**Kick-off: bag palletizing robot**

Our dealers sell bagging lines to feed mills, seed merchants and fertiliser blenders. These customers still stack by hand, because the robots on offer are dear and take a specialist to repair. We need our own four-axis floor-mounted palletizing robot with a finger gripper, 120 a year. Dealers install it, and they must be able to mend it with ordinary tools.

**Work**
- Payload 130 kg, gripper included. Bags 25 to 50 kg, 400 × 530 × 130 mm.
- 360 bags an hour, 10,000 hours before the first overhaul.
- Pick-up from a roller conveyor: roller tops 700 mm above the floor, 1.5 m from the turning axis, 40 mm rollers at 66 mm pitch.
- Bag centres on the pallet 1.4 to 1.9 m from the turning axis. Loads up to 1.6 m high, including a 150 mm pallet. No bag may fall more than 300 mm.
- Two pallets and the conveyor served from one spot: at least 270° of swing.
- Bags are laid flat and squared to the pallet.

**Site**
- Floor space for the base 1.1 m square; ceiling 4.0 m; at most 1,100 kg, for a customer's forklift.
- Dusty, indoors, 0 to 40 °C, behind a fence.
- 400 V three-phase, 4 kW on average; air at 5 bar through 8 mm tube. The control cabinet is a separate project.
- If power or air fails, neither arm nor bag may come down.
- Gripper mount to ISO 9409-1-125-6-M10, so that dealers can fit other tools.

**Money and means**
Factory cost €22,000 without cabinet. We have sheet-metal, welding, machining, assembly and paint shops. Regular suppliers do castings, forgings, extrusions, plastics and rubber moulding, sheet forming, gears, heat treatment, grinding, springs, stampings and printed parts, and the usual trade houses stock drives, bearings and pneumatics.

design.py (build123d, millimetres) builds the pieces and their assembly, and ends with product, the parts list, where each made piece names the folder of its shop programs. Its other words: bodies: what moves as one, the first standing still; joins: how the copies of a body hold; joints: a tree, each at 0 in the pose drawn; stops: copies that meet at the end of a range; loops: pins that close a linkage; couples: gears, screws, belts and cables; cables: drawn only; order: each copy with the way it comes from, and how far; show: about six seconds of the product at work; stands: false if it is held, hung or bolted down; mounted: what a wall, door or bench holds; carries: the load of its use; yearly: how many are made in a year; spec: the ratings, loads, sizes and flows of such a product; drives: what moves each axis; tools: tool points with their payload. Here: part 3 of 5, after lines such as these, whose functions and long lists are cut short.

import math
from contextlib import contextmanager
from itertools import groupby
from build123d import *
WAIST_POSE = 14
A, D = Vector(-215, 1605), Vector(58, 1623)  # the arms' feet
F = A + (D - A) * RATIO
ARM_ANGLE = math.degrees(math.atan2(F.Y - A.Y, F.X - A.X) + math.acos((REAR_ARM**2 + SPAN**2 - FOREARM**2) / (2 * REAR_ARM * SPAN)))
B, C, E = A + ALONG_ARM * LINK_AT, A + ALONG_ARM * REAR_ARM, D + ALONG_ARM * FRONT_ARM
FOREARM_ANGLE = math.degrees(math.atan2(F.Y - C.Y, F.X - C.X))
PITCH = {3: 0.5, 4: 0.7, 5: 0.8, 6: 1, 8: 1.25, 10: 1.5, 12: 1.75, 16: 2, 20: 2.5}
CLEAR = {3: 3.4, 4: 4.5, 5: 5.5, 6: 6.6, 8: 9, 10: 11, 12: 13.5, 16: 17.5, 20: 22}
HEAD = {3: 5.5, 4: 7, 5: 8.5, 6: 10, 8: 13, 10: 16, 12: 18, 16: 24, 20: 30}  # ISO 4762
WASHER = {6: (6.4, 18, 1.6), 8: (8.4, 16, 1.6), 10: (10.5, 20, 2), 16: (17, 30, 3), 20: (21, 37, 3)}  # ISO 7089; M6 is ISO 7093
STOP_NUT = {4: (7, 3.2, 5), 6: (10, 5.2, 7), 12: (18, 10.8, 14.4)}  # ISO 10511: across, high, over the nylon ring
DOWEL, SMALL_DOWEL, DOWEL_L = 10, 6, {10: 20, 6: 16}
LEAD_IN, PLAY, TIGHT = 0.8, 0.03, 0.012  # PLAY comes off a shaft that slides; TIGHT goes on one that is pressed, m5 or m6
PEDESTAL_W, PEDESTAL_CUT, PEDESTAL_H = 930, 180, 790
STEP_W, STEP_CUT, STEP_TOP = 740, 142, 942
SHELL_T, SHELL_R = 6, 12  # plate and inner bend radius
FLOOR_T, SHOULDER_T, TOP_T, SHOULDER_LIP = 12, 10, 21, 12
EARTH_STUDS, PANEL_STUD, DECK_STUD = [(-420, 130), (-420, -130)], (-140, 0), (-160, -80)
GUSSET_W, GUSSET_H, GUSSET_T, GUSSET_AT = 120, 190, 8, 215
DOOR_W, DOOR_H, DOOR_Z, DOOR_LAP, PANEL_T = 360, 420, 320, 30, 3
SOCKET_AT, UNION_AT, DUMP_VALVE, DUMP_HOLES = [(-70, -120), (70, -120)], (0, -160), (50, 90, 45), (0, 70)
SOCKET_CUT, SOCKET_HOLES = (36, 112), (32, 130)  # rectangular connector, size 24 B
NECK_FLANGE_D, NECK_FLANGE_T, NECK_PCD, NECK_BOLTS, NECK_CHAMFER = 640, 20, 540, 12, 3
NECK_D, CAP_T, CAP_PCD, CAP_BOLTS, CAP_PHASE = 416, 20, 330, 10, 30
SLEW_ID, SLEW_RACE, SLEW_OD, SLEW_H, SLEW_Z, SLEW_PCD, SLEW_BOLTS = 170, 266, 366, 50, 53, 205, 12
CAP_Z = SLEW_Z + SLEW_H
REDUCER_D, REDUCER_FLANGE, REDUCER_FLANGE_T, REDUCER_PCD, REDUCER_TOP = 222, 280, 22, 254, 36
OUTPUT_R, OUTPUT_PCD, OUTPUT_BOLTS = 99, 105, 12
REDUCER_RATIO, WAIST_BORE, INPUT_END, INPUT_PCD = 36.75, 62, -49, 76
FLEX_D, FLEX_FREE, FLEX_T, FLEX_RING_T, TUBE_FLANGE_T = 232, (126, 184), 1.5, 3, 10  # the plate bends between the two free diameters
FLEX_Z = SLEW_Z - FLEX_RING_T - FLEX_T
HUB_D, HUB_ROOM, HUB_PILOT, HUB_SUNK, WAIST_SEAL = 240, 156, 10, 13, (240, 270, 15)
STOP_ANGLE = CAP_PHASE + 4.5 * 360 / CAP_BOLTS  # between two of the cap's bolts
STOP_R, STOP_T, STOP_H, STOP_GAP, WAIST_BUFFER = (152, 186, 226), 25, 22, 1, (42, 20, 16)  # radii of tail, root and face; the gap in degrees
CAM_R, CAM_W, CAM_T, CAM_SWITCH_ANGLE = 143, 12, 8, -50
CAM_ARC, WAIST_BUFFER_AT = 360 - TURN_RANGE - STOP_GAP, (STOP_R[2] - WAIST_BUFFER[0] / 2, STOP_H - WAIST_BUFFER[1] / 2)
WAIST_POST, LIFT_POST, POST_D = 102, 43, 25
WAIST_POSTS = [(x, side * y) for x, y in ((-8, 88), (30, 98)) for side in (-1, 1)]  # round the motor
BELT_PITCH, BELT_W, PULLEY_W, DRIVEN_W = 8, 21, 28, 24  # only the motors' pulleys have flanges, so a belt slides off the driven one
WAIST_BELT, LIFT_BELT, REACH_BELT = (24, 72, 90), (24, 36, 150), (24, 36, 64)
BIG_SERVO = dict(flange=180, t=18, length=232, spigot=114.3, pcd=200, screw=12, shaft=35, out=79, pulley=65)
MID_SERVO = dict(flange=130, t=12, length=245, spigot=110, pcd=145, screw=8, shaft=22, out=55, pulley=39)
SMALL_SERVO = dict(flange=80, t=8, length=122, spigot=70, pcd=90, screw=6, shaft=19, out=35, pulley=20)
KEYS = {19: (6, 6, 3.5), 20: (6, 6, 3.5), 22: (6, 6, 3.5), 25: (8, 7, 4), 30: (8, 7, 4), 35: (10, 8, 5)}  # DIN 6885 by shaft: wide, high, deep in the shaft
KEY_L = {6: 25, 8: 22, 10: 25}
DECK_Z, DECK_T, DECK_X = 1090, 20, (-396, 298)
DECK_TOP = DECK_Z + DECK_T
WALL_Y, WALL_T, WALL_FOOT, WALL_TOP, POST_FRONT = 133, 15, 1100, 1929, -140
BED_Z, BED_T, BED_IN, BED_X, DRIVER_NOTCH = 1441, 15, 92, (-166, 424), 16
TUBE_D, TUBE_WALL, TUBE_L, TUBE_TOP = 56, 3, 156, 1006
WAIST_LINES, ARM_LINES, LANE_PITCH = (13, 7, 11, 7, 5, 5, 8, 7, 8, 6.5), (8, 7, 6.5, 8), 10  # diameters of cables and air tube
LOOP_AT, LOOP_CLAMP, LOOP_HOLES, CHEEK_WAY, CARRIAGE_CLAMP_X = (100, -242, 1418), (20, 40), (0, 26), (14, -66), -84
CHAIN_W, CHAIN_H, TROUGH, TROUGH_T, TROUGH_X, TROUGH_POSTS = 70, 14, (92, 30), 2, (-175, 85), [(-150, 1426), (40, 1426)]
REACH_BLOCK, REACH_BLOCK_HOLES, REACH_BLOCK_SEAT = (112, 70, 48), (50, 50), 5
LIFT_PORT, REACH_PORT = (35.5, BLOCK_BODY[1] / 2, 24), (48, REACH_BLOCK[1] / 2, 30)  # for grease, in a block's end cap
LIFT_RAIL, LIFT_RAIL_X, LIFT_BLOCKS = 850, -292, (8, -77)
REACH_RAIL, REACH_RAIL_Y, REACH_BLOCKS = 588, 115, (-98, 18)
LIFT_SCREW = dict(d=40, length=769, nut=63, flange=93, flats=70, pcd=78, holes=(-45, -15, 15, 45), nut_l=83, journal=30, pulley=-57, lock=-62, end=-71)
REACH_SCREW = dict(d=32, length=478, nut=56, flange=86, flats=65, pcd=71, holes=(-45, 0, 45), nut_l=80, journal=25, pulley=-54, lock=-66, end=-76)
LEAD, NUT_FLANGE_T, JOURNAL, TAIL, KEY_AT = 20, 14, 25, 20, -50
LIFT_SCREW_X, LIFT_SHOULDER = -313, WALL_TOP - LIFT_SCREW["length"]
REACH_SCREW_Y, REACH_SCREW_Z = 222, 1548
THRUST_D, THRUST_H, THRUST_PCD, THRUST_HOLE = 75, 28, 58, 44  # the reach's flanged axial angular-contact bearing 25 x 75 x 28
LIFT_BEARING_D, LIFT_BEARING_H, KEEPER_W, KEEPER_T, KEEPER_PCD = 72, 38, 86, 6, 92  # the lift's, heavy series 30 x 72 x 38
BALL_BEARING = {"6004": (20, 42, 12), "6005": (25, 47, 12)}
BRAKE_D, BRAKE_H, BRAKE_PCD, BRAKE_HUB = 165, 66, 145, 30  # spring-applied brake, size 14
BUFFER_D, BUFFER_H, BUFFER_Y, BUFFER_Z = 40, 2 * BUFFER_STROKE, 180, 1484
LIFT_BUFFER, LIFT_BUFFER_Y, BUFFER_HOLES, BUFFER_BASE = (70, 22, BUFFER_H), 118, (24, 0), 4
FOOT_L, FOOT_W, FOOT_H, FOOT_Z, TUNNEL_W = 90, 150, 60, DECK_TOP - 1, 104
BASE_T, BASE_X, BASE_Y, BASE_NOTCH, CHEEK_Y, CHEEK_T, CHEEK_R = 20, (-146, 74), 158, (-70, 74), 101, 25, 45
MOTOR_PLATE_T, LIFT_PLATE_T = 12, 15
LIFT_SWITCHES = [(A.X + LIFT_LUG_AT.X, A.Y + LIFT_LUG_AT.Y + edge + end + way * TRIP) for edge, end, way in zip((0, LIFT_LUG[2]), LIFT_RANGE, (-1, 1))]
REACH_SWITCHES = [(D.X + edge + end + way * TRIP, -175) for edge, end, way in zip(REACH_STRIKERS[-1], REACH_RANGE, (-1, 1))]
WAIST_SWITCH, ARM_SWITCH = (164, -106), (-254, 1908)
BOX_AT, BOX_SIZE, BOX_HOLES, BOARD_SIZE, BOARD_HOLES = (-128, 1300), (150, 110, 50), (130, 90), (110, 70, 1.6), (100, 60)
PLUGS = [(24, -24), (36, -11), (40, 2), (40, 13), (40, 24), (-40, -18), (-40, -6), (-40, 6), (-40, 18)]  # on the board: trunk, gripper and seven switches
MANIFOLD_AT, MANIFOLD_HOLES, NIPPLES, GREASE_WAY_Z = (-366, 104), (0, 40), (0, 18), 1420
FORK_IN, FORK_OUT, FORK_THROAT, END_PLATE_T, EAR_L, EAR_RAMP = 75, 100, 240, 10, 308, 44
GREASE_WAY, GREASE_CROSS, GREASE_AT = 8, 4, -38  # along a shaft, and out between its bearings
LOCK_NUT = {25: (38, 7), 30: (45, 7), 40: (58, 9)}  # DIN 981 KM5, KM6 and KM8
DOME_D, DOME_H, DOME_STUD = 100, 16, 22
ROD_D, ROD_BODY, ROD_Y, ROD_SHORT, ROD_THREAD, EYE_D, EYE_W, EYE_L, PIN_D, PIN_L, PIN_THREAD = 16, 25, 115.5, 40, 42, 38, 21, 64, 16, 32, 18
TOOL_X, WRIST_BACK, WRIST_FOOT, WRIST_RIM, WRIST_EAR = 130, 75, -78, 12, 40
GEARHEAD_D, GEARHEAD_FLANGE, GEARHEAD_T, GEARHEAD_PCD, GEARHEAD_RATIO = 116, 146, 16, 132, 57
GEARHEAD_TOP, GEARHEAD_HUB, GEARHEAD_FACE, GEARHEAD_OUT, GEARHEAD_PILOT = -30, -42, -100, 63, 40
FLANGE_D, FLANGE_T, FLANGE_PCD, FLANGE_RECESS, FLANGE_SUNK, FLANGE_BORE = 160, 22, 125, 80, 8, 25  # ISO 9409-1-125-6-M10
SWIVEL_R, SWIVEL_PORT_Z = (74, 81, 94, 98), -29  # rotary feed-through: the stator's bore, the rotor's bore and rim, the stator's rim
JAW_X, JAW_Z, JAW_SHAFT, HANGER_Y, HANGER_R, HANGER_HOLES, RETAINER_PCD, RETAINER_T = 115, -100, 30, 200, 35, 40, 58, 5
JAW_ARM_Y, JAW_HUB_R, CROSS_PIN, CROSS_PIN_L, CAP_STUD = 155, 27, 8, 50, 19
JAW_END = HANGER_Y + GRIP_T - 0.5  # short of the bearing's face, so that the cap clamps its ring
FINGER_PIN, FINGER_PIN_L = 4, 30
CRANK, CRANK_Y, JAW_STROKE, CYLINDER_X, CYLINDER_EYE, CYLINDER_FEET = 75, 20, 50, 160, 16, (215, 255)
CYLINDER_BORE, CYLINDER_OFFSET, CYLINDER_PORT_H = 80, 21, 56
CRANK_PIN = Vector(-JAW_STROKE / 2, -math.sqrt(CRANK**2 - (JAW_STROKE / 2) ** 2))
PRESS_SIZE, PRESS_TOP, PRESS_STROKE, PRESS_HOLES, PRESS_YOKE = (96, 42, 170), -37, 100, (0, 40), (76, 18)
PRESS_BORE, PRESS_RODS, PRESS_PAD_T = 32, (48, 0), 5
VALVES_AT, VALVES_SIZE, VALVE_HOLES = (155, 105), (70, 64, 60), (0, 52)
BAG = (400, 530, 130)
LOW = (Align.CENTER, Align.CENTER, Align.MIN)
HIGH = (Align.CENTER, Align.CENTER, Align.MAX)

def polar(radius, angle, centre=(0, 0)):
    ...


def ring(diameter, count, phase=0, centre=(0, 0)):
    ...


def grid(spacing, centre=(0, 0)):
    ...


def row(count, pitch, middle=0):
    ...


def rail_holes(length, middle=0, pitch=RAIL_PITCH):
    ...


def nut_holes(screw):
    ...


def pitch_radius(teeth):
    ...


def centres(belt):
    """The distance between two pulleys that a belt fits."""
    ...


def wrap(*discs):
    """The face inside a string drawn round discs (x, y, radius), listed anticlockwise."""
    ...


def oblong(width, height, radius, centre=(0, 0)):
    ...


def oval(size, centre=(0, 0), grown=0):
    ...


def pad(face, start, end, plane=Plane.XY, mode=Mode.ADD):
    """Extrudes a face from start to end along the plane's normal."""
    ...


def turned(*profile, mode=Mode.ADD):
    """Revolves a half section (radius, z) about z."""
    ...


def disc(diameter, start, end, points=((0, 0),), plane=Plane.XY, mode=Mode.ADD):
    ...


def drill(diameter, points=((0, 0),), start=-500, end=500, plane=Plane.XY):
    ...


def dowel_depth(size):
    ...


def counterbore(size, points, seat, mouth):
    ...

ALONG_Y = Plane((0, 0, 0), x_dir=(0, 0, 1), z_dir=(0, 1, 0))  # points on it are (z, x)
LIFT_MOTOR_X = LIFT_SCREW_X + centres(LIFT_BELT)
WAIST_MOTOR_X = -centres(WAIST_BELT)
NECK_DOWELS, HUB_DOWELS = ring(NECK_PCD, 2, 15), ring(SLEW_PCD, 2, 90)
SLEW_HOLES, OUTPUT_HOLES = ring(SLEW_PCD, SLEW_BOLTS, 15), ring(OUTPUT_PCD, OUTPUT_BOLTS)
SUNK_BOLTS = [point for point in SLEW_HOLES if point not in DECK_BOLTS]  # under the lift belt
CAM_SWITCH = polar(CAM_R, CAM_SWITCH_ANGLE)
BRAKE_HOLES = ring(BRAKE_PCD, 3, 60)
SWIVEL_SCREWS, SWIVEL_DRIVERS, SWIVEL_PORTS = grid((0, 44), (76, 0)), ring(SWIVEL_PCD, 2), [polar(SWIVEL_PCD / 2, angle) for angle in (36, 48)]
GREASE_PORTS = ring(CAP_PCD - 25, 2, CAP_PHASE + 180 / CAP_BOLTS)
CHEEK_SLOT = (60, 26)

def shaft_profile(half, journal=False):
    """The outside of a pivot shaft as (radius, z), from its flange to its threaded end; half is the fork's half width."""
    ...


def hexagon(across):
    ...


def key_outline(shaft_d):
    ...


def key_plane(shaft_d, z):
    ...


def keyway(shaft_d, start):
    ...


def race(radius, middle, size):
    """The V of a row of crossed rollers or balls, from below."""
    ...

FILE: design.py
def make_brake_rotor():
    with BuildPart() as rotor:
        disc(44, -1, -1 - BRAKE_HUB)
        disc(128, -1.65, -11.65)
        drill(TAIL)
        keyway(TAIL, -BRAKE_H)
    return rotor.part


def make_ball_nut(screw):
    with BuildPart() as nut:  # the flange seats on z = 0
        disc(screw["flange"], 0, NUT_FLANGE_T)
        Box(screw["flats"], screw["flange"], NUT_FLANGE_T, align=LOW, mode=Mode.INTERSECT)
        disc(screw["nut"] - PLAY, NUT_FLANGE_T - screw["nut_l"], 0)
        drill(screw["d"] + 0.4)
        drill(CLEAR[8], nut_holes(screw), 0)
    return nut.part


def servo_plugs(servo):
    """The mouths of the power and encoder plugs, and the way they face."""
    side, end = servo["flange"] / 2, -servo["length"]
    if servo is SMALL_SERVO:
        return [Vector(side + 8, 0, end + 32), Vector(30, -14, end)], Vector(0, 0, -1)
    return [Vector(side + 15, 40, end + 80), Vector(side + 15, 40, end + 48)], Vector(0, 1, 0)


def rotor_profile(servo, gap):
    """Shaft, encoder disc, brake disc and magnets, from the rear; with a gap, the room that they turn in."""
    r, big, end = servo["shaft"] / 2 + gap / 20, servo["flange"] / 4 + gap, -servo["length"]
    profile = [(0, end + 8 - gap)]
    for radius, start, stop in ((20 + gap, end + 8, end + 12), (big + 8, end + 40, end + 46), (big, end + 58, -20)):
        profile += [(r, start - gap), (radius, start - gap), (radius, stop + gap), (r, stop + gap)]
    return profile[:1] + profile[2:] + [(r, servo["out"] - 1), (r - 1, servo["out"]), (0, servo["out"])]


def make_servo(servo):
    side, end, holes = servo["flange"], -servo["length"], ring(servo["pcd"], 4, 45)
    mouths, way = servo_plugs(servo)
    with BuildPart() as motor:  # the flange's face is z = 0
        pad(oblong(side, side, 8), end + 32, 0)
        disc(0.7 * side, end, 0)
        disc(servo["spigot"] - PLAY, 0, 3)
        drill(CLEAR[servo["screw"]], holes)
        drill(2.2 * HEAD[servo["screw"]], ring(servo["pcd"] + 0.6 * HEAD[servo["screw"]], 4, 45), end, -servo["t"])
        for mouth in mouths:
            with Locations(Plane(mouth, x_dir=(1, 0, 0), z_dir=way)):
                Box(*((16, 16, 16) if servo is SMALL_SERVO else (30, 26, 54)), align=HIGH)
        turned(*rotor_profile(servo, 1), mode=Mode.SUBTRACT)
    return motor.part


def make_rotor(servo):
    with BuildPart() as rotor:
        turned(*rotor_profile(servo, 0))
        pad(key_outline(servo["shaft"]), 0, 10, key_plane(servo["shaft"], servo["pulley"]), Mode.SUBTRACT)
    return rotor.part


PULLEY_HUB = -THRUST_H - REACH_SCREW["pulley"]  # from the belt's middle to the hub's end
SET_SCREW_AT = -(PULLEY_HUB + PULLEY_W / 2) / 2


def pulley(teeth, inside, hub, hub_end=PULLEY_HUB, flanged=False):
    r, half = pitch_radius(teeth), (PULLEY_W if flanged else DRIVEN_W) / 2
    with BuildPart() as wheel:
        disc(2 * r - 1.4, -half, half)
        drill(5.4, ring(2 * r - 3, teeth))
        for side in (-1, 1) if flanged else ():
            disc(2 * r + 6, side * (half - 3), side * half)
        disc(hub, -hub_end, 0)
        drill(inside)
        if inside in KEYS:
            keyway(inside, -PULLEY_HUB)
    return wheel.part


def make_motor_pulley(inside):
    with BuildPart() as wheel:
        add(pulley(LIFT_BELT[0], inside, inside + 18, flanged=True))
        drill(5, [(SET_SCREW_AT, 0)], 0, plane=ALONG_Y)
    return wheel.part


def make_screw_pulley():
    return pulley(REACH_BELT[1], REACH_SCREW["journal"], 37)


def make_lift_pulley():
    with BuildPart() as wheel:  # the lock nut lies in its recess
        add(pulley(LIFT_BELT[1], LIFT_SCREW["journal"], 45, -LIFT_BEARING_H - LIFT_SCREW["pulley"]))
        drill(60, start=LIFT_SCREW["pulley"] - LIFT_SCREW["lock"])
    return wheel.part


def make_reducer_pulley():
    with BuildPart() as wheel:
        add(pulley(WAIST_BELT[1], WAIST_BORE, 90))
        drill(150, start=-2)
        drill(CLEAR[6], ring(INPUT_PCD, 6))
    return wheel.part


def make_belt(belt):
    small, large, distance = pitch_radius(belt[0]), pitch_radius(belt[1]), centres(belt)
    lean = math.asin((large - small) / distance)
    arc, run = small * (math.pi / 2 - lean), distance * math.cos(lean)
    teeth = []
    for s in range(0, belt[2] * BELT_PITCH // 2 + 1, BELT_PITCH):
        if s < arc:
            teeth.append(polar(small - 1.5, 180 - math.degrees(s / small)))
        elif s < arc + run:
            teeth.append(polar(s - arc, math.degrees(lean), polar(small - 1.5, 90 + math.degrees(lean))))
        else:
            teeth.append(polar(large - 1.5, 90 + math.degrees(lean - (s - arc - run) / large), (distance, 0)))
    with BuildPart() as loop:  # the motor's pulley is at the origin, the other along x
        pad(wrap((0, 0, small + 1.5), (distance, 0, large + 1.5)), -BELT_W / 2, BELT_W / 2)
        pad(wrap((0, 0, small - 0.7), (distance, 0, large - 0.7)), -BELT_W / 2, BELT_W / 2, mode=Mode.SUBTRACT)
        disc(4.8, -BELT_W / 2, BELT_W / 2, teeth + [(x, -y) for x, y in teeth[1:-1]])
    return loop.part


def make_reducer_case():
    r, flange, inside = (REDUCER_D - PLAY) / 2, REDUCER_FLANGE / 2, OUTPUT_R + 0.05
    with BuildPart() as case:
        turned((45.05, INPUT_END + 4), (r, INPUT_END + 4), (r, -REDUCER_FLANGE_T), (flange, -REDUCER_FLANGE_T), (flange, 0), (r, 0), (r, 32), (r - 1, 33),
               (inside, 33), *race(inside, 12, 6)[::-1], (inside, -31), (45.05, -31))
        drill(CLEAR[10], ring(REDUCER_PCD, 12, 15))
    return case.part


def make_reducer_output():
    with BuildPart() as output:
        turned((WAIST_BORE / 2, -10), (OUTPUT_R, -10), *race(OUTPUT_R, 12, 6), (OUTPUT_R, REDUCER_TOP), (WAIST_BORE / 2, REDUCER_TOP))
        drill(12, OUTPUT_HOLES, REDUCER_TOP - 24)
    return output.part


def make_reducer_input():
    with BuildPart() as crank:  # eccentrics and cycloid discs are one disc
        turned((WAIST_BORE / 2, INPUT_END), (45, INPUT_END), (45, -30.5), (OUTPUT_R - 2, -30.5), (OUTPUT_R - 2, -10.5), (WAIST_BORE / 2, -10.5))
        drill(6, ring(INPUT_PCD, 6), end=INPUT_END + 14)
    return crank.part


def make_gearhead_case():
    r, under = (GEARHEAD_D - PLAY) / 2, WRIST_FOOT - GEARHEAD_T
    with BuildPart() as case:
        turned((45.05, under), (GEARHEAD_FLANGE / 2, under), (GEARHEAD_FLANGE / 2, WRIST_FOOT), (r, WRIST_FOOT), (r, GEARHEAD_TOP, 1),
               (SMALL_SERVO["spigot"] / 2, GEARHEAD_TOP), (SMALL_SERVO["spigot"] / 2, GEARHEAD_TOP - 4), (16.05, GEARHEAD_TOP - 4), (16.05, -55.5),
               (45.05, -55.5), *race(45.05, -84, 5)[::-1])
        drill(CLEAR[6], ring(GEARHEAD_PCD, 6, 30))
        drill(6, ring(SMALL_SERVO["pcd"], 4, 45), GEARHEAD_TOP - 15)
        drill(10, [(GEARHEAD_HUB, 0)], 0, plane=ALONG_Y)  # way to the hub's set screw
    return case.part


def make_gearhead_output():
    with BuildPart() as output:
        turned((0, GEARHEAD_FACE + 5), (GEARHEAD_PILOT / 2, GEARHEAD_FACE + 5), (GEARHEAD_PILOT / 2, GEARHEAD_FACE, 1), (45, GEARHEAD_FACE), *race(45, -84, 5), (45, -72), (0, -72))
        drill(8, ring(GEARHEAD_OUT, 6), end=GEARHEAD_FACE + 16)
    return output.part


def make_gearhead_input():
    r, floor = SMALL_SERVO["shaft"] / 2, GEARHEAD_TOP - SMALL_SERVO["out"]
    with BuildPart() as sun:  # clamping hub, sun and planets are one wheel
        turned((0, -71.5), (43, -71.5), (43, -56), (16, -56), (16, GEARHEAD_TOP - 6), (r, GEARHEAD_TOP - 6), (r, floor), (0, floor))
        keyway(SMALL_SERVO["shaft"], floor)
        drill(5, [(GEARHEAD_HUB, 0)], 0, plane=ALONG_Y)
    return sun.part


# ======== Air and electrics
CYLINDER_SPAN = CYLINDER_X + JAW_X + CRANK_PIN.X
CYLINDER_PORTS, CYLINDER_REEDS = (36, 160), (70, 115)


def make_cylinder_barrel():
    half = CYLINDER_EYE / 2 - 0.2
    with BuildPart() as barrel:  # the rear pivot is z; the rod runs along x
        pad(wrap((0, 0, 16), (24, -16, 0), (24, 16, 0)), -half, half)
        disc(CYLINDER_BORE + 3, 24, 172, plane=Plane.YZ)
        disc(45, 172, 196, plane=Plane.YZ)
        disc(15, 0, CYLINDER_PORT_H, [(x, 0) for x in CYLINDER_PORTS])  # flow controls
        with Locations(*[(x, -CYLINDER_BORE / 2 - 4, 0) for x in CYLINDER_REEDS]):
            Box(22, 7, 8)
        drill(CYLINDER_BORE, start=50, end=70 + JAW_STROKE, plane=Plane.YZ)
        drill(20.06, start=50, plane=Plane.YZ)
        drill(PIN_D)
    return barrel.part


def make_cylinder_rod():
    half = CYLINDER_EYE / 2 - 0.2
    with BuildPart() as piston:
        disc(CYLINDER_BORE - 0.08, 50, 70, plane=Plane.YZ)
        disc(20, 50, CYLINDER_SPAN - 13, plane=Plane.YZ)
        disc(36, -half, half, [(CYLINDER_SPAN, 0)])
        drill(PIN_D, [(CYLINDER_SPAN, 0)])
    return piston.part


def make_press_cylinder():
    with BuildPart() as body:  # its lower face is z = 0
        pad(oblong(*PRESS_SIZE[:2], 3), 0, PRESS_SIZE[2])
        drill(PRESS_BORE, grid(PRESS_RODS), 45, 57 + PRESS_STROKE)
        drill(16.06, grid(PRESS_RODS), end=45)
        drill(6, grid(PRESS_HOLES[::-1], (PRESS_SIZE[2] / 2, 0)), PRESS_SIZE[1] / 2 - 13, plane=ALONG_Y)
    return body.part


def make_press_yoke():
    with BuildPart() as yoke:
        pad(oblong(PRESS_SIZE[0] - 2, PRESS_SIZE[1] - 4, 3), -14, -2)
        disc(16, -2, 57 + PRESS_STROKE, grid(PRESS_RODS))
        disc(PRESS_BORE - 0.06, 45 + PRESS_STROKE, 57 + PRESS_STROKE, grid(PRESS_RODS))
        drill(6, grid(PRESS_YOKE), end=-4)
    return yoke.part


def make_valve_terminal():
    long, wide, high = VALVES_SIZE
    with BuildPart() as terminal:
        Box(long, wide, 16, align=HIGH)
        with Locations(*[(0, y) for y in row(3, 13)]):  # jaw valve and press valve on their check spacers, pressure switch
            Box(long, 12, high, align=HIGH)
        drill(CLEAR[5], grid(VALVE_HOLES))
    return terminal.part


def make_dump_valve():
    with BuildPart() as valve:
        Box(*DUMP_VALVE, align=HIGH)
        disc(16, -DUMP_VALVE[0], 0, [(0, -DUMP_VALVE[2] / 2)], Plane.YZ)  # silencer
        drill(6, grid(DUMP_HOLES), -11)
    return valve.part


SWIVEL_RACE = GEARHEAD_FACE - FLANGE_T / 2


def make_swivel_stator():
    inside, _, rim, outside = SWIVEL_R
    skirt = GEARHEAD_FACE - FLANGE_T + 4
    with BuildPart() as stator:
        turned((inside, WRIST_FOOT), (outside, WRIST_FOOT), (outside, skirt), (rim + 0.05, skirt), *race(rim + 0.05, SWIVEL_RACE, 2), (rim + 0.05, GEARHEAD_FACE), (inside, GEARHEAD_FACE))
        drill(6, SWIVEL_SCREWS, WRIST_FOOT - 15)
    return stator.part


def make_swivel_rotor():
    _, inside, rim, _ = SWIVEL_R
    face = GEARHEAD_FACE - FLANGE_T
    with BuildPart() as rotor:  # its plug and air elbow reach through the gripper's plate
        turned((inside, face), (rim, face), *race(rim, SWIVEL_RACE, 2), (rim, GEARHEAD_FACE - 0.5), (inside, GEARHEAD_FACE - 0.5))
        disc(12, face + SWIVEL_PORT_Z - 5, face, SWIVEL_PORTS)
        drill(5, SWIVEL_DRIVERS, end=face + 12)
    return rotor.part


SWITCH_L = 60


def make_proximity_switch():
    with BuildPart() as switch:  # it senses at z = 0
        turned((0, 0), (5.5, 0), (6, 0.5), (6, SWITCH_L - 5), (4, SWITCH_L), (0, SWITCH_L))
    return switch.part


BOARD_Z, BOX_WALL, PORT_Z = 11, 3, 34


def make_junction_box():
    long, wide, high = BOX_SIZE
    with BuildPart() as box:
        pad(oblong(long, wide, 6), 0, high - BOX_WALL)
        pad(oblong(long - 2 * BOX_WALL, wide - 2 * BOX_WALL, 3), BOX_WALL, high, mode=Mode.SUBTRACT)
        disc(7, 0, BOARD_Z, grid(BOARD_HOLES))
        disc(12, 0, high - BOX_WALL, grid((0, wide - 14)))
        drill(3, grid(BOARD_HOLES), 2)
        drill(4, grid((0, wide - 14)), high - 15)
        drill(CLEAR[5], grid(BOX_HOLES))
        for x, y in PLUGS:
            drill(9, [(y, PORT_Z)], 0, math.copysign(long, x), Plane.YZ)
    return box.part


def make_box_lid():
    with BuildPart() as lid:
        pad(oblong(*BOX_SIZE[:2], 6), 0, BOX_WALL)
        drill(CLEAR[4], grid((0, BOX_SIZE[1] - 14)))
    return lid.part


def make_grease_nipple():
    with BuildPart() as nipple:
        turned((0, -5.5), (3, -5.5), (3, 3), (2.2, 5), (3.25, 7.5), (2.2, 10), (0, 10))
        pad(hexagon(7), 0, 3)
    return nipple.part


def make_flush_nipple():
    r = GREASE_WAY / 2 + 0.04
    with BuildPart() as nipple:
        turned((1, -5.5), (r - 0.5, -5.5), (r, -5), (r, 0), (4.9, 0), (4.9, 2), (3, 2), (1, 0))
    return nipple.part


def make_grease_manifold():
    nipples = grid(NIPPLES)
    with BuildPart() as block:
        Box(26, 52, 18, align=LOW)
        disc(9, 18, 23, nipples)
        disc(6.5, 23, 31, nipples)
        drill(CLEAR[5], grid(MANIFOLD_HOLES))
    return block.part


WAIST_LANES = [(0, 0), *ring(36, len(WAIST_LINES) - 1, 360 / (len(WAIST_LINES) - 1))]
LANES = row(len(ARM_LINES), LANE_PITCH)


def make_tube_insert():
    with BuildPart() as insert:
        disc(TUBE_D - 2 * TUBE_WALL + 0.4, -18, 0)
        disc(TUBE_D, 0, 3)
        for line, lane in zip(WAIST_LINES, WAIST_LANES):
            drill(line, [lane])
    return insert.part


def make_tube_bush():
    r = TUBE_D / 2 - TUBE_WALL
    with BuildPart() as guard:
        turned((r - 1.2, -12), (r + 0.2, -12), (r + 0.2, 0), (TUBE_D / 2 + 1, 0), (TUBE_D / 2 + 1, 5), (r - 1.2, 5, 4))
    return guard.part


def make_cheek_insert():
    with BuildPart() as insert:
        pad(oval(CHEEK_SLOT, grown=0.2), -CHEEK_T, 0)
        pad(oval(CHEEK_SLOT, grown=3), 0, 3)
        for line, lane in zip(ARM_LINES, LANES):
            drill(line, [(lane, 0)])
    return insert.part


def make_loop_clamp(seat):
    """An end bracket of the drag chain, on a face that lies so far from the arms' plane."""
    middle = -LOOP_AT[1] - seat
    with BuildPart() as clamp:
        Box(*LOOP_CLAMP, middle + CHAIN_W / 2, align=LOW)
        counterbore(6, grid(LOOP_HOLES), 20, middle + CHAIN_W / 2)
        for line, lane in zip(ARM_LINES, LANES):
            drill(line, [(0, middle + lane)], plane=Plane.YZ)
    return clamp.part


def make_earth_lug():
    with BuildPart() as lug:
        pad(wrap((0, 0, 6), (14, -2, 0), (14, 2, 0)), 0, 1)
        disc(5.6, 13, 20, [(0, 2.9)], Plane.YZ)
        drill(3.6, [(0, 2.9)], 13, 20, Plane.YZ)
        drill(6.4)
    return lug.part


def make_base_socket():
    with BuildPart() as socket:
        pad(oblong(44, 142, 5), 0, 4)
        pad(oblong(42, 118, 5), 4, 29)
        pad(oblong(34, 110, 3), -22, 0)
        pad(oblong(35, 111, 3), 16, 29, mode=Mode.SUBTRACT)
        drill(CLEAR[4], grid(SOCKET_HOLES))
    return socket.part


def make_air_union():
    with BuildPart() as union:
        pad(hexagon(19), 0, 6)
        disc(16, -20, 0)
        disc(14, 6, 16)
        drill(8)
    return union.part


def make_bag():
    wide, long, high = BAG
    fill = [(1, 0.1), (0.88, 0.5), (0.68, 0.9), (0.36, 1)]
    with BuildPart() as bag:
        for share, full in [(-s, f) for s, f in fill] + fill[::-1]:
            with BuildSketch(Plane.XZ.offset(share * long / 2)):
                SlotOverall(wide, high * full)
        loft()
    return bag.part


# ======== Where each copy goes, what it moves with, and in which order
pieces, places, bodies, joins, benches = {}, {}, {"pedestal": []}, [], [[]]
FLIP, HALF_TURN, UPRIGHT = Rot(180, 0, 0), Rot(0, 0, 180), Rot(90, 0, 0)
BLACK, YELLOW, RED, WHITE = "#202022 paint", "#d9b70c paint", "#d92c0c paint", "#f2f2f0 paint"
S235, S355, C45, CRMO, ALLOY = "mild steel S235", "structural steel S355", "steel C45", "alloy steel 42CrMo4", "aluminium 6061-T6"


def made(material, finish, *names, **more):
    for name in names:
        pieces[name] = {"folder": name.lower().replace(" ", "_"), "material": material, "finish": finish, **more}


def bought(name, sold_as, grams, finish="bright steel", material="steel", **more):
    pieces[name] = {"bought": sold_as, "grams": grams, "material": material, "finish": finish, **more}


def standard(name, sold_as, **more):
    pieces[name] = {"bought": sold_as, **more}
    return name


def threads(size, start, end, points=((0, 0),), male=False, pitch=None):
    return [{"male": male, "d": size, "pitch": pitch or PITCH[size], "from": [x, y, start], "to": [x, y, end]} for x, y in points]


def set_screw_thread(shaft_d, hub_wall, z):
    return [{"male": False, "d": 5, "pitch": PITCH[5], "from": [0, shaft_d / 2 + hub_wall, z], "to": [0, shaft_d / 2, z]}]


def port_threads(port):
    x, y, z = port
    return [{"male": False, "d": 6, "pitch": PITCH[6], "from": [x, side * y, z], "to": [x, side * (y - 7), z]} for side in (-1, 1)]


def spot(frame, *point):
    return [round(v, 4) for v in (frame * Pos(*(point or (0, 0, 0)))).position]


def heading(frame, way=(0, 0, 1)):
    return [round(v, 6) + 0.0 for v in (frame * Pos(*way)).position - frame.position]


def place(piece, body, frame):
    places.setdefault(piece, []).append(frame)
    copy = f"{piece}-{len(places[piece])}"
    bodies.setdefault(body, []).append(copy)
    return copy


def step(copies, frame, way=(0, 0, 1), travel=60):
    benches[-1].append({"put": copies, "from": heading(frame, way), "travel": travel})
    return copies


def fit(piece, body, frame, way=(0, 0, 1), travel=60, **joined):
    """Puts one copy in from the way given in its own frame; weld=[...] or press=[...] names what it is joined to."""
    copy = place(piece, body, frame)
    step([copy], frame, way, travel)
    joins.extend([copy, other, kind] for kind, others in joined.items() for other in others)
    return copy


def fit_unit(parts, frame, way=(0, 0, 1), travel=60):
    """Puts in the parts of one bought unit together: (piece, body) or (piece, body, its place in the unit)."""
    return step([place(piece, body, frame * (own[0] if own else Pos())) for piece, body, *own in parts], frame, way, travel)


def fit_many(piece, body, frame, points, travel):
    return step([place(piece, body, frame * Pos(x, y)) for x, y in points], frame, travel=travel)

def screws(size, length, body, frame, z, points, below=False, washer=False, button=False, bright=False):
    """Screws whose heads bear at height z of the frame, driven from above or from below; all go in with thread locker."""
    frame = frame * Pos(0, 0, z) * (FLIP if below else Pos())
    points = [(x, -y if below else y) for x, y in points]
    if washer:
        fit_many(f"Washer M{size}", body, frame, points, 20)
        frame = frame * Pos(0, 0, WASHER[size][2])
    kind, norm = ("Button screw", "ISO7380") if button else ("Plated screw" if bright else "Cap screw", "ISO4762")
    name = standard(f"{kind} M{size}x{length}", f"{norm} M{size}x{length}", finish="zinc steel" if bright or button else "blackened steel")
    return fit_many(name, body, frame, points, length + 2)


def dowels(body, frame, points, into, size=DOWEL):
    """Dowels across the joint in the frame's z = 0; each is pressed into one piece, and shut in by the other."""
    pins = fit_many("Dowel" if size == DOWEL else "Small dowel", body, frame * Pos(0, 0, -dowel_depth(size)), points, DOWEL_L[size])
    joins.extend([pin, into, "press"] for pin in pins)


def mount_buffer(title, body, frame):
    fit(title, body, frame, travel=20)
    screws(6, 14, body, frame, BUFFER_BASE, grid(BUFFER_HOLES))


def round_corner(frame, *moves):
    """The last step goes on by these moves, until it is outside."""
    last = benches[-1][-1]
    way, travel = last.pop("from"), last.pop("travel")
    last["path"] = [[travel * v for v in way], *(heading(frame, move) for move in moves)]


@contextmanager
def bench(name, frame, way, travel):
    """What is put in here is built aside, and then goes in as one."""
    benches.append([])
    yield
    steps = benches.pop()
    benches[-1].append({"group": name, "steps": steps})
    step(["@" + name], frame, way, travel)


made(S235, BLACK, "Floor flange", "Front shell", "Rear shell", "Shoulder plate", "Gusset", "Step shell", "Top plate", "Service panel", "Cable tube", "Cross plate",
     "Waist motor plate", "Lift motor plate", "Reach motor plate", "Bearing retainer", "Neck skirt", "Side panel", "Tube flange", "Limit cam", "Chain trough")
made(S355, BLACK, "Neck flange", "Seat ring", "Neck cap", "Stop block", "Deck", "Near wall", "Far wall", "Near bed", "Far bed", "Near lift cheek", "Far lift cheek", "Nut bridge",
     "Carriage base", "Near reach cheek", "Far reach cheek", "Nut bracket", "Screw foot", "Screw support", "End support", "Triangle", "Anchor post",
     "Lift lug", "Lift stop", "Reach lug", "Stop post")
made(S355, RED, "Top tie")  # it is the slot's rear lip too
made(S355, "blackened steel", "Stop dog", "Flex ring", "Bearing keeper")
made("spring steel", "blackened steel", "Flex plate")
made("stainless steel 304", "stainless steel", "Block shim")
made("rubber NBR", "white rubber", "Press pad")
made(S355, YELLOW, "Rear channel", "Front channel", "Foot plate", "End plate", "Fork ear", "Arm hub", "Short link", "Link tie")
made(S355, "#4f8f7c paint", "Rear rod", "Front rod")
for title, thickness, holes in (("Deck", DECK_T, [WAIST_SWITCH, CAM_SWITCH]), ("Near wall", WALL_T, [*LIFT_SWITCHES, ARM_SWITCH]), ("Near bed", BED_T, REACH_SWITCHES)):
    pieces[title]["threads"] = threads(12, 0, thickness, holes, pitch=1)
made(C45, "blackened steel", "Waist post", "Lift post", "Triangle hub", "Triangle cap", "Eye bush", "Waist hub", "Drive spacer", "Centring ring")
made(C45, "zinc steel", "Tool flange")
made(C45, "zinc steel", "Jaw shaft", threads=[t for side in (-1, 1) for t in threads(12, side * JAW_END, side * (JAW_END - CAP_STUD - 2))])
made(CRMO, "bright steel", "Elbow shaft", "Carriage shaft", "Pivot sleeve", "Carriage sleeve")
SHAFT_ENDS = shaft_profile(FORK_OUT)[0][1], shaft_profile(FORK_OUT)[-1][1]
made(CRMO, "bright steel", "Pivot shaft", threads=threads(12, SHAFT_ENDS[0], SHAFT_ENDS[0] + DOME_STUD + 2) + threads(12, SHAFT_ENDS[1], SHAFT_ENDS[1] - DOME_STUD - 2))
pieces["Elbow shaft"]["threads"] = pieces["Pivot shaft"]["threads"][:1]
made("ductile iron", YELLOW, "Forearm")
made("aluminium A356", BLACK, "Wrist housing")
made("ABS", "#e03a12 plastic", "Near cover", "Far cover", inside="black plastic")
made("ABS", "#e03a12 plastic", "Near lip", "Far lip", "Near bead", "Far bead")
made(ALLOY, WHITE, "Domed cap", threads=threads(12, -DOME_STUD, -4, male=True))
made(ALLOY, WHITE, "Shaft cap", threads=threads(12, -CAP_STUD, -4, male=True))
made(ALLOY, WHITE, "Gripper plate", "Outrigger", "Shaft hanger")
made(ALLOY, RED, "Cylinder hanger", "Jaw arm", "Crank", "Finger bar")
made("aluminium 5052-H32", WHITE, "Side plate", "Press plate")
made(S235, WHITE, "Press bracket")
made("stainless steel 420", "stainless steel", "Finger")
made("FR4", "green plastic", "Interface board")

SLEWING = "crossed roller slewing bearing 170 x 366 x 50, sealed, 45 kN m static"
bought("Slewing outer ring", SLEWING, 17900)
bought("Slewing inner ring", SLEWING, 13300, threads=threads(12, SLEW_H, 0, SLEW_HOLES))
REDUCER = "hollow cycloidal reducer, size 160C, 36.75 to 1, 1570 N m, 3920 N m peak"
bought("Reducer case", REDUCER, 11500, "grey steel")
bought("Reducer output", REDUCER, 10000, threads=threads(12, REDUCER_TOP, REDUCER_TOP - 24, OUTPUT_HOLES))
bought("Reducer input", REDUCER, 4600, threads=threads(6, INPUT_END, INPUT_END + 14, ring(INPUT_PCD, 6)))
GEARHEAD = "planetary cycloidal gearbox, size 20, 57 to 1, 167 N m, sealed crossed roller output"
bought("Gearhead case", GEARHEAD, 3500, "blackened steel", threads=threads(6, GEARHEAD_TOP, GEARHEAD_TOP - 15, ring(SMALL_SERVO["pcd"], 4, 45)))
bought("Gearhead output", GEARHEAD, 1350, threads=threads(8, GEARHEAD_FACE, GEARHEAD_FACE + 16, ring(GEARHEAD_OUT, 6)))
bought("Gearhead input", GEARHEAD, 700, threads=set_screw_thread(SMALL_SERVO["shaft"], 6.5, GEARHEAD_HUB))
for title, rating, weights in (("Lift servo", "4.4 kW, 28.4 N m, 180", (18500, 5000)), ("Body servo", "3.1 kW, 15 N m, 130", (11000, 3200)), ("Wrist servo", "750 W, 2.39 N m, 80", (2700, 600))):
    bought(title, f"AC servo motor 400 V {rating} flange, with 24 V brake and absolute encoder", weights[0], "black paint")
    bought(title + " rotor", pieces[title]["bought"], weights[1])
for size in (MID_SERVO["shaft"], BIG_SERVO["shaft"]):
    bought(f"Motor pulley {size}", f"timing pulley 8M, 24 teeth, 21 mm belt, bore {size}, keyway", 500, threads=set_screw_thread(size, 9, SET_SCREW_AT))
bought("Screw pulley", "timing pulley 8M, 36 teeth, 21 mm belt, bore 25, keyway", 1050)
bought("Lift pulley", "timing pulley 8M, 36 teeth, 21 mm belt, bore 30, keyway, recessed", 900)
bought("Reducer pulley", "timing pulley 8M, 72 teeth, 21 mm belt, bore 62, flange hub", 2700)
for title, belt in (("Waist belt", WAIST_BELT), ("Lift belt", LIFT_BELT), ("Reach belt", REACH_BELT)):
    bought(title, f"timing belt round-tooth 8 mm, 21 wide, carbon cords, endless, {belt[2] * BELT_PITCH} long, {belt[2]} teeth", 0.8 * belt[2], "black rubber", "rubber", flexible=True)
for wide, high, _ in KEYS.values():
    bought(f"Key {wide}", f"parallel key DIN6885 A {wide} x {high} x {KEY_L[wide]}, steel C45", round(wide * high * KEY_L[wide] * 0.0074), material=C45)
for title, screw, weights in (("Lift", LIFT_SCREW, (7600, 1500)), ("Reach", REACH_SCREW, (3150, 1250))):
    sold_as = f"ball screw and nut {screw['d']} x {LEAD}, thread {screw['length']} long, ends machined"
    bought(title + " ball screw", sold_as, weights[0], material="bearing steel", threads=threads(screw["journal"], screw["end"], screw["lock"] + 3, male=True, pitch=1.5))
    bought(title + " ball nut", sold_as, weights[1], "grey steel", "bearing steel")
bought("Lift rail", f"profile rail 25, {LIFT_RAIL} long, tapped from below, with two flanged carriages", 2800, threads=threads(6, 0, 14, [(x, 0) for x in rail_holes(LIFT_RAIL)]))
bought("Lift block", pieces["Lift rail"]["bought"], 590, threads=port_threads(LIFT_PORT))
bought("Reach rail", f"profile rail 35, {REACH_RAIL} long, with two slim carriages of 49.5 kN", 3700)
bought("Reach block", pieces["Reach rail"]["bought"], 1200, threads=threads(8, REACH_BLOCK[2], REACH_BLOCK[2] - 12, grid(REACH_BLOCK_HOLES)) + port_threads(REACH_PORT))
bought("Lift bearing outer ring", "double-row axial angular contact ball bearing 30 x 72 x 38, heavy series, 59 kN, sealed", 480)
bought("Lift bearing inner ring", pieces["Lift bearing outer ring"]["bought"], 240)
bought("Thrust outer ring", "double-row axial angular contact ball bearing 25 x 75 x 28, for screw mounting, sealed", 570)
bought("Thrust inner ring", pieces["Thrust outer ring"]["bought"], 150)
bought("Taper cup", "taper roller bearing 30208, 40 x 80 x 19.75", 139, material="bearing steel 100Cr6")
bought("Taper cone", pieces["Taper cup"]["bought"], 281, material="bearing steel 100Cr6")
for size in BALL_BEARING:
    standard(f"Outer ring {size}", f"BEARING {size}")
    standard(f"Inner ring {size}", f"BEARING {size}")
for size, grams in ((25, 28), (30, 40), (40, 85)):
    bought(f"Lock nut M{size}", f"slotted lock nut DIN 981 M{size} x 1.5, self-locking", grams, threads=threads(size, 0, LOCK_NUT[size][1], pitch=1.5))
bought("Circlip 20", "shaft circlip DIN 471 20 x 1.2, groove 19 x 1.3", 1.3, "blackened steel", "spring steel")
bought("Circlip 25", "shaft circlip DIN 471 25 x 1.2, groove 23.9 x 1.3", 1.8, "blackened steel", "spring steel")
bought("Pivot seal", "rotary shaft seal 50 x 80 x 8, type A, nbr", 48, "black rubber", "rubber")
bought("Waist seal", "rotary shaft seal 240 x 270 x 15, type A, nbr", 310, "black rubber", "rubber")
bought("Link bush", "wrapped composite bush 50 x 55 x 20, PTFE lined", 62, "bronze", "bronze")
bought("Rod end", "female rod end M16, right-hand, bore 16, 28.5 kN", 157, "blackened steel", threads=threads(ROD_D, -EYE_L, 28 - EYE_L))
bought("Rod end ball", pieces["Rod end"]["bought"], 53, "chrome")
bought("Rod pin", "low-head shoulder screw 16 x 32, M12, 12.9", 68, "blackened steel", threads=threads(12, -PIN_L, -PIN_L - PIN_THREAD, male=True))
bought("Lift brake", "spring-applied brake, size 14, 60 N m, 24 V DC 50 W, bore 20, keyway, tapped flange", 4700, "black paint", threads=threads(8, 0, -18, BRAKE_HOLES))
bought("Brake rotor", pieces["Lift brake"]["bought"], 550)
# At full speed and load the lift brings 650 J to its two buffers, gravity's work included, and the reach 470 J
bought("Buffer", f"polyurethane stop buffer {BUFFER_D} x {BUFFER_H}, 95 Shore A, 330 J at half height, stud M8 x 12", 85, "black rubber", "rubber", threads=threads(8, 0, -12, male=True))
bought("Lift buffer", "polyurethane block buffer 70 x 22 x 40 on a steel back, 95 Shore A, 350 J at half height", 105, "black rubber", "rubber")
bought("Waist buffer", "polyurethane block buffer 42 x 20 x 16 on a steel back, 95 Shore A", 32, "black rubber", "rubber")
bought("Open grommet", "slit oval rubber grommet and strain relief clamp, four ways, 70 x 56", 38, "black rubber", "rubber")
bought("Slot grommet", "slit oval rubber grommet and strain relief clamp, four ways, 60 x 40", 30, "black rubber", "rubber")
bought("Deck grommet", "slit oval rubber grommet 66 x 22", 8, "black rubber", "rubber")
bought("Blind grommet", "oval rubber blanking grommet 70 x 56", 16, "black rubber", "rubber")
bought("Proximity switch", "inductive proximity switch M12 x 1, 4 mm, PNP, 24 V", 30, "nickel", "brass", threads=threads(12, 0, SWITCH_L - 5, male=True, pitch=1))
bought("Arm switch", "diffuse photoelectric switch M12 x 1, 100 mm, PNP, 24 V", 30, "nickel", "brass", threads=pieces["Proximity switch"]["threads"])
bought("Junction box", "junction box 150 x 110 x 47, IP65, with membrane grommets", 170, "grey plastic", "PC",
       threads=threads(3, BOARD_Z, 2, grid(BOARD_HOLES)) + threads(4, BOX_SIZE[2] - BOX_WALL, BOX_SIZE[2] - 15, grid((0, BOX_SIZE[1] - 14))))
bought("Box lid", "clear lid for junction box 150 x 110", 60, "clear", "PC")
bought("Grease nipple", "grease nipple DIN 71412 A M6 x 1", 3, "zinc steel", threads=threads(6, 0, -5.5, male=True))
bought("Flush nipple", "drive-in flush grease nipple DIN 3405, knurled shank 8", 3, "zinc steel")
bought("Grease manifold", "grease manifold with two nipples DIN 71412", 75, "aluminium", "aluminium")
bought("Power socket", "keyed rectangular connector size 24 B, bulkhead, 24 poles, 500 V 40 A", 380, "grey paint", "aluminium")
bought("Signal socket", "keyed rectangular connector size 24 B, bulkhead, 64 poles, 250 V 10 A", 350, "grey paint", "aluminium")
bought("Air union", "push-in bulkhead union M16 x 1.5, 8 mm tube, 10 bar", 35, "nickel", "brass", threads=threads(16, 0, -20, male=True, pitch=1.5))
bought("Jaw cylinder", "round air cylinder 80 x 50, with eyes, flow controls and reed switches, 2510 N at 5 bar", 1850, "aluminium", "aluminium")
bought("Jaw piston", pieces["Jaw cylinder"]["bought"], 850, "chrome")
bought("Press cylinder", "twin-rod guided air cylinder 32 x 100, 804 N at 5 bar", 1350, "aluminium", "aluminium",
       threads=[{"male": False, "d": 6, "pitch": 1, "from": [x, PRESS_SIZE[1] / 2, z], "to": [x, PRESS_SIZE[1] / 2 - 13, z]} for x, z in grid(PRESS_HOLES, (0, PRESS_SIZE[2] / 2))])
bought("Press yoke", pieces["Press cylinder"]["bought"], 850, threads=threads(6, -14, -4, grid(PRESS_YOKE)))
bought("Valve terminal", "valve terminal, two detented 5/2 double solenoid valves 24 V DC 1 W on double check spacers with hand vents, and a pressure switch", 500, "aluminium", "aluminium")
bought("Dump valve", "3/2 safety exhaust and soft-start solenoid valve, normally closed, 24 V DC 2 W, with silencer", 450, "aluminium", "aluminium", threads=threads(6, 0, -11, grid(DUMP_HOLES)))
SWIVEL = "through-bore slip ring and rotary union, 162 x 196 x 44, ten ways 24 V 2 A and one of air"
bought("Swivel stator", SWIVEL, 750, "aluminium", "aluminium", threads=threads(6, WRIST_FOOT, WRIST_FOOT - 15, SWIVEL_SCREWS))
bought("Swivel rotor", SWIVEL, 450, "aluminium", "aluminium", threads=threads(5, GEARHEAD_FACE - FLANGE_T, GEARHEAD_FACE - FLANGE_T + 12, SWIVEL_DRIVERS))
bought("Bag", "filled woven bag, 25 kg", 25000, "#b4cbdb fabric", "fabric", prop=True)
bought("Recess plug", "rubber blanking plug for a hole of 78, flat head 88", 12, "#d9b70c plastic", "rubber")
bought("Tube insert", "slit rubber cable grommet and strain relief clamp, ten ways, 50", 38, "black rubber", "rubber")
bought("Tube bush", "rubber end grommet for conduit, 50", 8, "black rubber", "rubber")
bought("Cheek insert", "slit rubber cable grommet and strain relief clamp, four ways, 60 x 26", 42, "black rubber", "rubber")
bought("Loop clamp", "drag chain end bracket and stacking cable clamp, four ways, 129 high", 210, "aluminium", "aluminium")
bought("Carriage clamp", "drag chain end bracket and stacking cable clamp, four ways, 126 high", 205, "aluminium", "aluminium")
bought("Earth lug", "crimp ring terminal M6, bare, 4-6 mm2", 1.9, "tin", "copper")
bought("Spring pin", f"spring pin ISO 8752 {CROSS_PIN} x {CROSS_PIN_L}", 11.2, "blackened steel", "spring steel")
bought("Finger pin", f"spring pin ISO 8752 {FINGER_PIN} x {FINGER_PIN_L}", 1.8, "blackened steel", "spring steel")
bought("Clamp washer", "hardened clamp washer DIN 6340 M20, 50 x 6", 76, "blackened steel")
bought("Washer M6", "large or penny washer ISO7093 M6, 18 x 1.6, zinc steel", 2.8, "zinc steel")
for size in (8, 10, 16, 20):
    standard(f"Washer M{size}", f"ISO7089 M{size}", finish="zinc steel")
for title, size in (("Dowel", DOWEL), ("Small dowel", SMALL_DOWEL)):
    standard(title, f"ISO2338 {size}x{DOWEL_L[size]}")
for length in (6, 8):
    standard(f"Set screw M5x{length}", f"ISO4026 M5x{length}")
standard("Finger nut", "ISO4035 M12", finish="stainless steel")
for size in STOP_NUT:
    standard(f"Stop nut M{size}", f"ISO10511 M{size}")
standard("Switch nut", "ISO4035 M12x1")
standard("Jam nut", "ISO4035 M16", finish="blackened steel")
standard("Union nut", "ISO4035 M16x1.5")

FLOOR = Pos(0, 0, 0)
NECK = Pos(0, 0, STEP_TOP)
TURRET = Rot(0, 0, WAIST_POSE)
SIDE = TURRET * UPRIGHT  # x forward, y up, z toward the near side
AT_A, AT_B, AT_C, AT_D, AT_E, AT_F = (SIDE * Pos(pivot) for pivot in (A, B, C, D, E, F))
ARM_TURN, FOREARM_TURN = Rot(0, 0, ARM_ANGLE), Rot(0, 0, FOREARM_ANGLE)
FORWARD = Location(Plane.YZ)  # x across, y up, z forward
BOTH_SIDES = (Pos(), FLIP)

# ---- Pedestal, MIG welded
floor_flange = fit("Floor flange", "pedestal", FLOOR)
front_shell = fit("Front shell", "pedestal", Pos(0, 0, FLOOR_T), weld=[floor_flange])
rear_shell = fit("Rear shell", "pedestal", Pos(0, 0, FLOOR_T) * HALF_TURN, travel=800, weld=[floor_flange, front_shell])
gussets = [fit("Gusset", "pedestal", Rot(0, 0, angle) * Pos(SHELL_T - PEDESTAL_W / 2, y + GUSSET_T / 2, PEDESTAL_H - SHOULDER_T) * UPRIGHT, (0, 1, 0), 200, weld=[shell])
           for angle, shell in ((0, rear_shell), (90, front_shell), (180, front_shell), (270, rear_shell)) for y in (-GUSSET_AT, GUSSET_AT)]
shoulder = fit("Shoulder plate", "pedestal", Pos(0, 0, PEDESTAL_H - SHOULDER_T), weld=[front_shell, rear_shell, *gussets])
step_front = fit("Step shell", "pedestal", Pos(0, 0, PEDESTAL_H), weld=[shoulder])
step_rear = fit("Step shell", "pedestal", Pos(0, 0, PEDESTAL_H) * HALF_TURN, travel=150, weld=[shoulder, step_front])
top_plate = fit("Top plate", "pedestal", Pos(0, 0, STEP_TOP - TOP_T), weld=[step_front, step_rear])
EARTHS = [Pos(x, y, FLOOR_T) for x, y in EARTH_STUDS]
BY_THE_DOOR = (0, 0, DOOR_Z), (-200, 0, 0)
for stud in EARTHS:
    fit("Earth lug", "pedestal", stud)
    round_corner(FLOOR, *BY_THE_DOOR)
    screws(6, 12, "pedestal", stud, 1, [(0, 0)], button=True)
    round_corner(FLOOR, *BY_THE_DOOR)
dowels("pedestal", NECK, NECK_DOWELS, top_plate)


# ---- Waist
def mount_servo(title, servo, axis, body, frame, plate):
    """Screws a motor to its plate and keys its pulley on."""
    motor, rotor = fit_unit([(title, body), (title + " rotor", axis + " rotor")], frame, (0, 0, -1), 90)
    screws(servo["screw"], (servo["t"] + plate) // 5 * 5, body, frame, -servo["t"], ring(servo["pcd"], 4, 45), below=True)
    size, seat = servo["shaft"], frame * Pos(0, 0, servo["pulley"])
    fit(f"Key {KEYS[size][0]}", axis + " rotor", frame * Location(key_plane(size, servo["pulley"])), travel=15)
    wheel = fit(f"Motor pulley {size}", axis + " rotor", seat, travel=70)
    fit("Set screw M5x8", axis + " rotor", seat * Pos(0, size / 2 + 8, SET_SCREW_AT) * Rot(-90, 0, 0), travel=12)
    return [motor, rotor], wheel


def lay_belt(title, body, frame):
    """The slack belt is threaded over the free ends of both pulleys, and tightened by sliding the motor plate."""
    belt = place(title, body, frame)
    benches[-1].append({"put": [belt], "in_place": "threaded"})
    return belt


WAIST_BELT_Z = INPUT_END - PULLEY_HUB
WAIST_MOTOR = NECK * Pos(WAIST_MOTOR_X, 0, -WAIST_POST - MOTOR_PLATE_T)
with bench("waist drive", FLOOR, (0, 0, 1), 400):
    neck_flange = fit("Neck flange", "pedestal", NECK)
    for title in ("Seat ring", "Neck skirt"):
        fit(title, "pedestal", NECK * Pos(0, 0, NECK_FLANGE_T), weld=[neck_flange])
    _, reducer_output, reducer_input = fit_unit([("Reducer case", "pedestal"), ("Reducer output", "frame", TURRET), ("Reducer input", "waist input")], NECK, (0, 0, -1))
    screws(10, 40, "pedestal", NECK, -REDUCER_FLANGE_T, ring(REDUCER_PCD, 12, 15), below=True)
    reducer_pulley = fit("Reducer pulley", "waist input", NECK * Pos(0, 0, WAIST_BELT_Z) * FLIP)
    screws(6, 35, "waist input", NECK, WAIST_BELT_Z + 2, ring(INPUT_PCD, 6), below=True)
    fit_many("Waist post", "pedestal", NECK * FLIP, [(WAIST_MOTOR_X + x, y) for x, y in WAIST_POSTS], 100)
    with bench("waist motor", FLOOR, (-1, 0, 0), 200):
        fit("Waist motor plate", "pedestal", WAIST_MOTOR)
        waist_servo, waist_pulley = mount_servo("Body servo", MID_SERVO, "waist", "pedestal", WAIST_MOTOR, MOTOR_PLATE_T)
    screws(10, 130, "pedestal", WAIST_MOTOR, 0, WAIST_POSTS, below=True, washer=True)
    waist_belt = lay_belt("Waist belt", "pedestal", NECK * Pos(WAIST_MOTOR_X, 0, WAIST_BELT_Z))
screws(20, 45, "pedestal", NECK, NECK_FLANGE_T, ring(NECK_PCD, NECK_BOLTS), washer=True)
TURNING = NECK * TURRET
fit("Drive spacer", "frame", TURNING * Pos(0, 0, REDUCER_TOP), travel=80)
with bench("slewing ring", FLOOR, (0, 0, 1), 80):
    fit_unit([("Slewing outer ring", "pedestal"), ("Slewing inner ring", "frame", TURRET)], NECK * Pos(0, 0, SLEW_Z))
    fit("Flex ring", "frame", TURNING * Pos(0, 0, FLEX_Z + FLEX_T), (0, 0, -1))
    fit("Flex plate", "frame", TURNING * Pos(0, 0, FLEX_Z), (0, 0, -1))
    screws(12, 25, "frame", TURNING, FLEX_Z, SLEW_HOLES, below=True)
with bench("neck cap", FLOOR, (0, 0, 1), 60):
    neck_cap = fit("Neck cap", "pedestal", NECK * Pos(0, 0, CAP_Z))
    STOP = NECK * Rot(0, 0, STOP_ANGLE) * Pos(0, 0, CAP_Z + CAP_T)
    fit("Stop block", "pedestal", STOP * Pos(0, STOP_T / 2) * UPRIGHT, (0, 1, 0), weld=[neck_cap])
    fit("Limit cam", "pedestal", STOP * Rot(0, 0, CAM_SWITCH_ANGLE - CAM_ARC / 2), weld=[neck_cap])
    for side in BOTH_SIDES:
        mount_buffer("Waist buffer", "pedestal", STOP * UPRIGHT * Pos(*WAIST_BUFFER_AT) * side * Pos(0, 0, STOP_T / 2))
    fit("Waist seal", "pedestal", NECK * Pos(0, 0, CAP_Z + CAP_T - 1) * FLIP, (0, 0, -1), press=[neck_cap])
    fit_many("Grease nipple", "pedestal", NECK * Pos(0, 0, CAP_Z + CAP_T), GREASE_PORTS, 15)
screws(16, 90, "pedestal", NECK, CAP_Z + CAP_T, ring(CAP_PCD, CAP_BOLTS, CAP_PHASE), washer=True)
with bench("cable tube", FLOOR, (0, 0, 1), 250):
    cable_tube = fit("Cable tube", "frame", TURRET * Pos(0, 0, TUBE_TOP - TUBE_L))
    fit("Tube flange", "frame", TURNING * Pos(0, 0, FLEX_Z + FLEX_T), weld=[cable_tube])
screws(12, 45, "frame", TURNING, FLEX_Z + FLEX_T + TUBE_FLANGE_T, OUTPUT_HOLES)
fit("Tube insert", "frame", TURRET * Pos(0, 0, TUBE_TOP), travel=110, press=[cable_tube])
fit("Tube bush", "frame", TURRET * Pos(0, 0, TUBE_TOP - TUBE_L) * FLIP, travel=TUBE_TOP - TUBE_L - DOOR_Z, press=[cable_tube])
round_corner(FLOOR, (-PEDESTAL_W, 0, 0))
waist_hub = fit("Waist hub", "frame", TURNING * Pos(0, 0, CAP_Z))
screws(12, 55, "frame", TURRET, DECK_Z - HUB_SUNK, SUNK_BOLTS)
dowels("frame", TURRET * Pos(0, 0, DECK_Z), HUB_DOWELS, waist_hub)


# ---- Turning frame, MIG welded, with the lift slide
def key_screw(axis, frame, screw, title):
    """Keys the pulley on a ball screw and locks it against the fixed bearing."""
    fit("Key 8", axis + " screw", frame * Location(key_plane(screw["journal"], KEY_AT)), travel=8)
    round_corner(frame, (0, 0, -80))
    wheel = fit(title, axis + " screw", frame * Pos(0, 0, screw["pulley"]) * FLIP, travel=110)
    fit(f"Lock nut M{screw['journal']}", axis + " screw", frame * Pos(0, 0, screw["lock"]) * FLIP, travel=70)
    return wheel


def grease_block(body, block, port, side):
    x, y, z = port
    fit("Grease nipple", body, block * Pos(x, side * y, z) * Rot(-90 * side, 0, 0), travel=8)


def float_screw(axis, frame, spindle):
    _, inner = fit_unit([("Outer ring 6004", "frame"), ("Inner ring 6004", axis + " screw")], frame, travel=25)
    joins.append([inner, spindle, "press"])
    fit("Circlip 20", axis + " screw", frame * Pos(0, 0, BALL_BEARING["6004"][2]), travel=10, snap=[spindle])


def mount_switch(frame, nut_at, *moves, title="Proximity switch"):
    for piece, z in ((title, 0), ("Switch nut", nut_at)):
        fit(piece, "frame", frame * Pos(0, 0, z))
        if moves:
            round_corner(TURRET, *moves)


LIFT_AXIS = TURRET * Pos(LIFT_SCREW_X, 0, 0)
LIFT_SPINDLE = LIFT_AXIS * Pos(0, 0, LIFT_SHOULDER)
LIFT_MOTOR = TURRET * Pos(LIFT_MOTOR_X, 0, DECK_TOP + LIFT_POST + LIFT_PLATE_T) * Rot(0, 180, 0)
REACH_AXIS = TURRET * Pos(0, REACH_SCREW_Y, REACH_SCREW_Z) * FORWARD
FOOT, MANIFOLD = LIFT_AXIS * Pos(0, 0, FOOT_Z), TURRET * Pos(*MANIFOLD_AT, DECK_Z) * FLIP
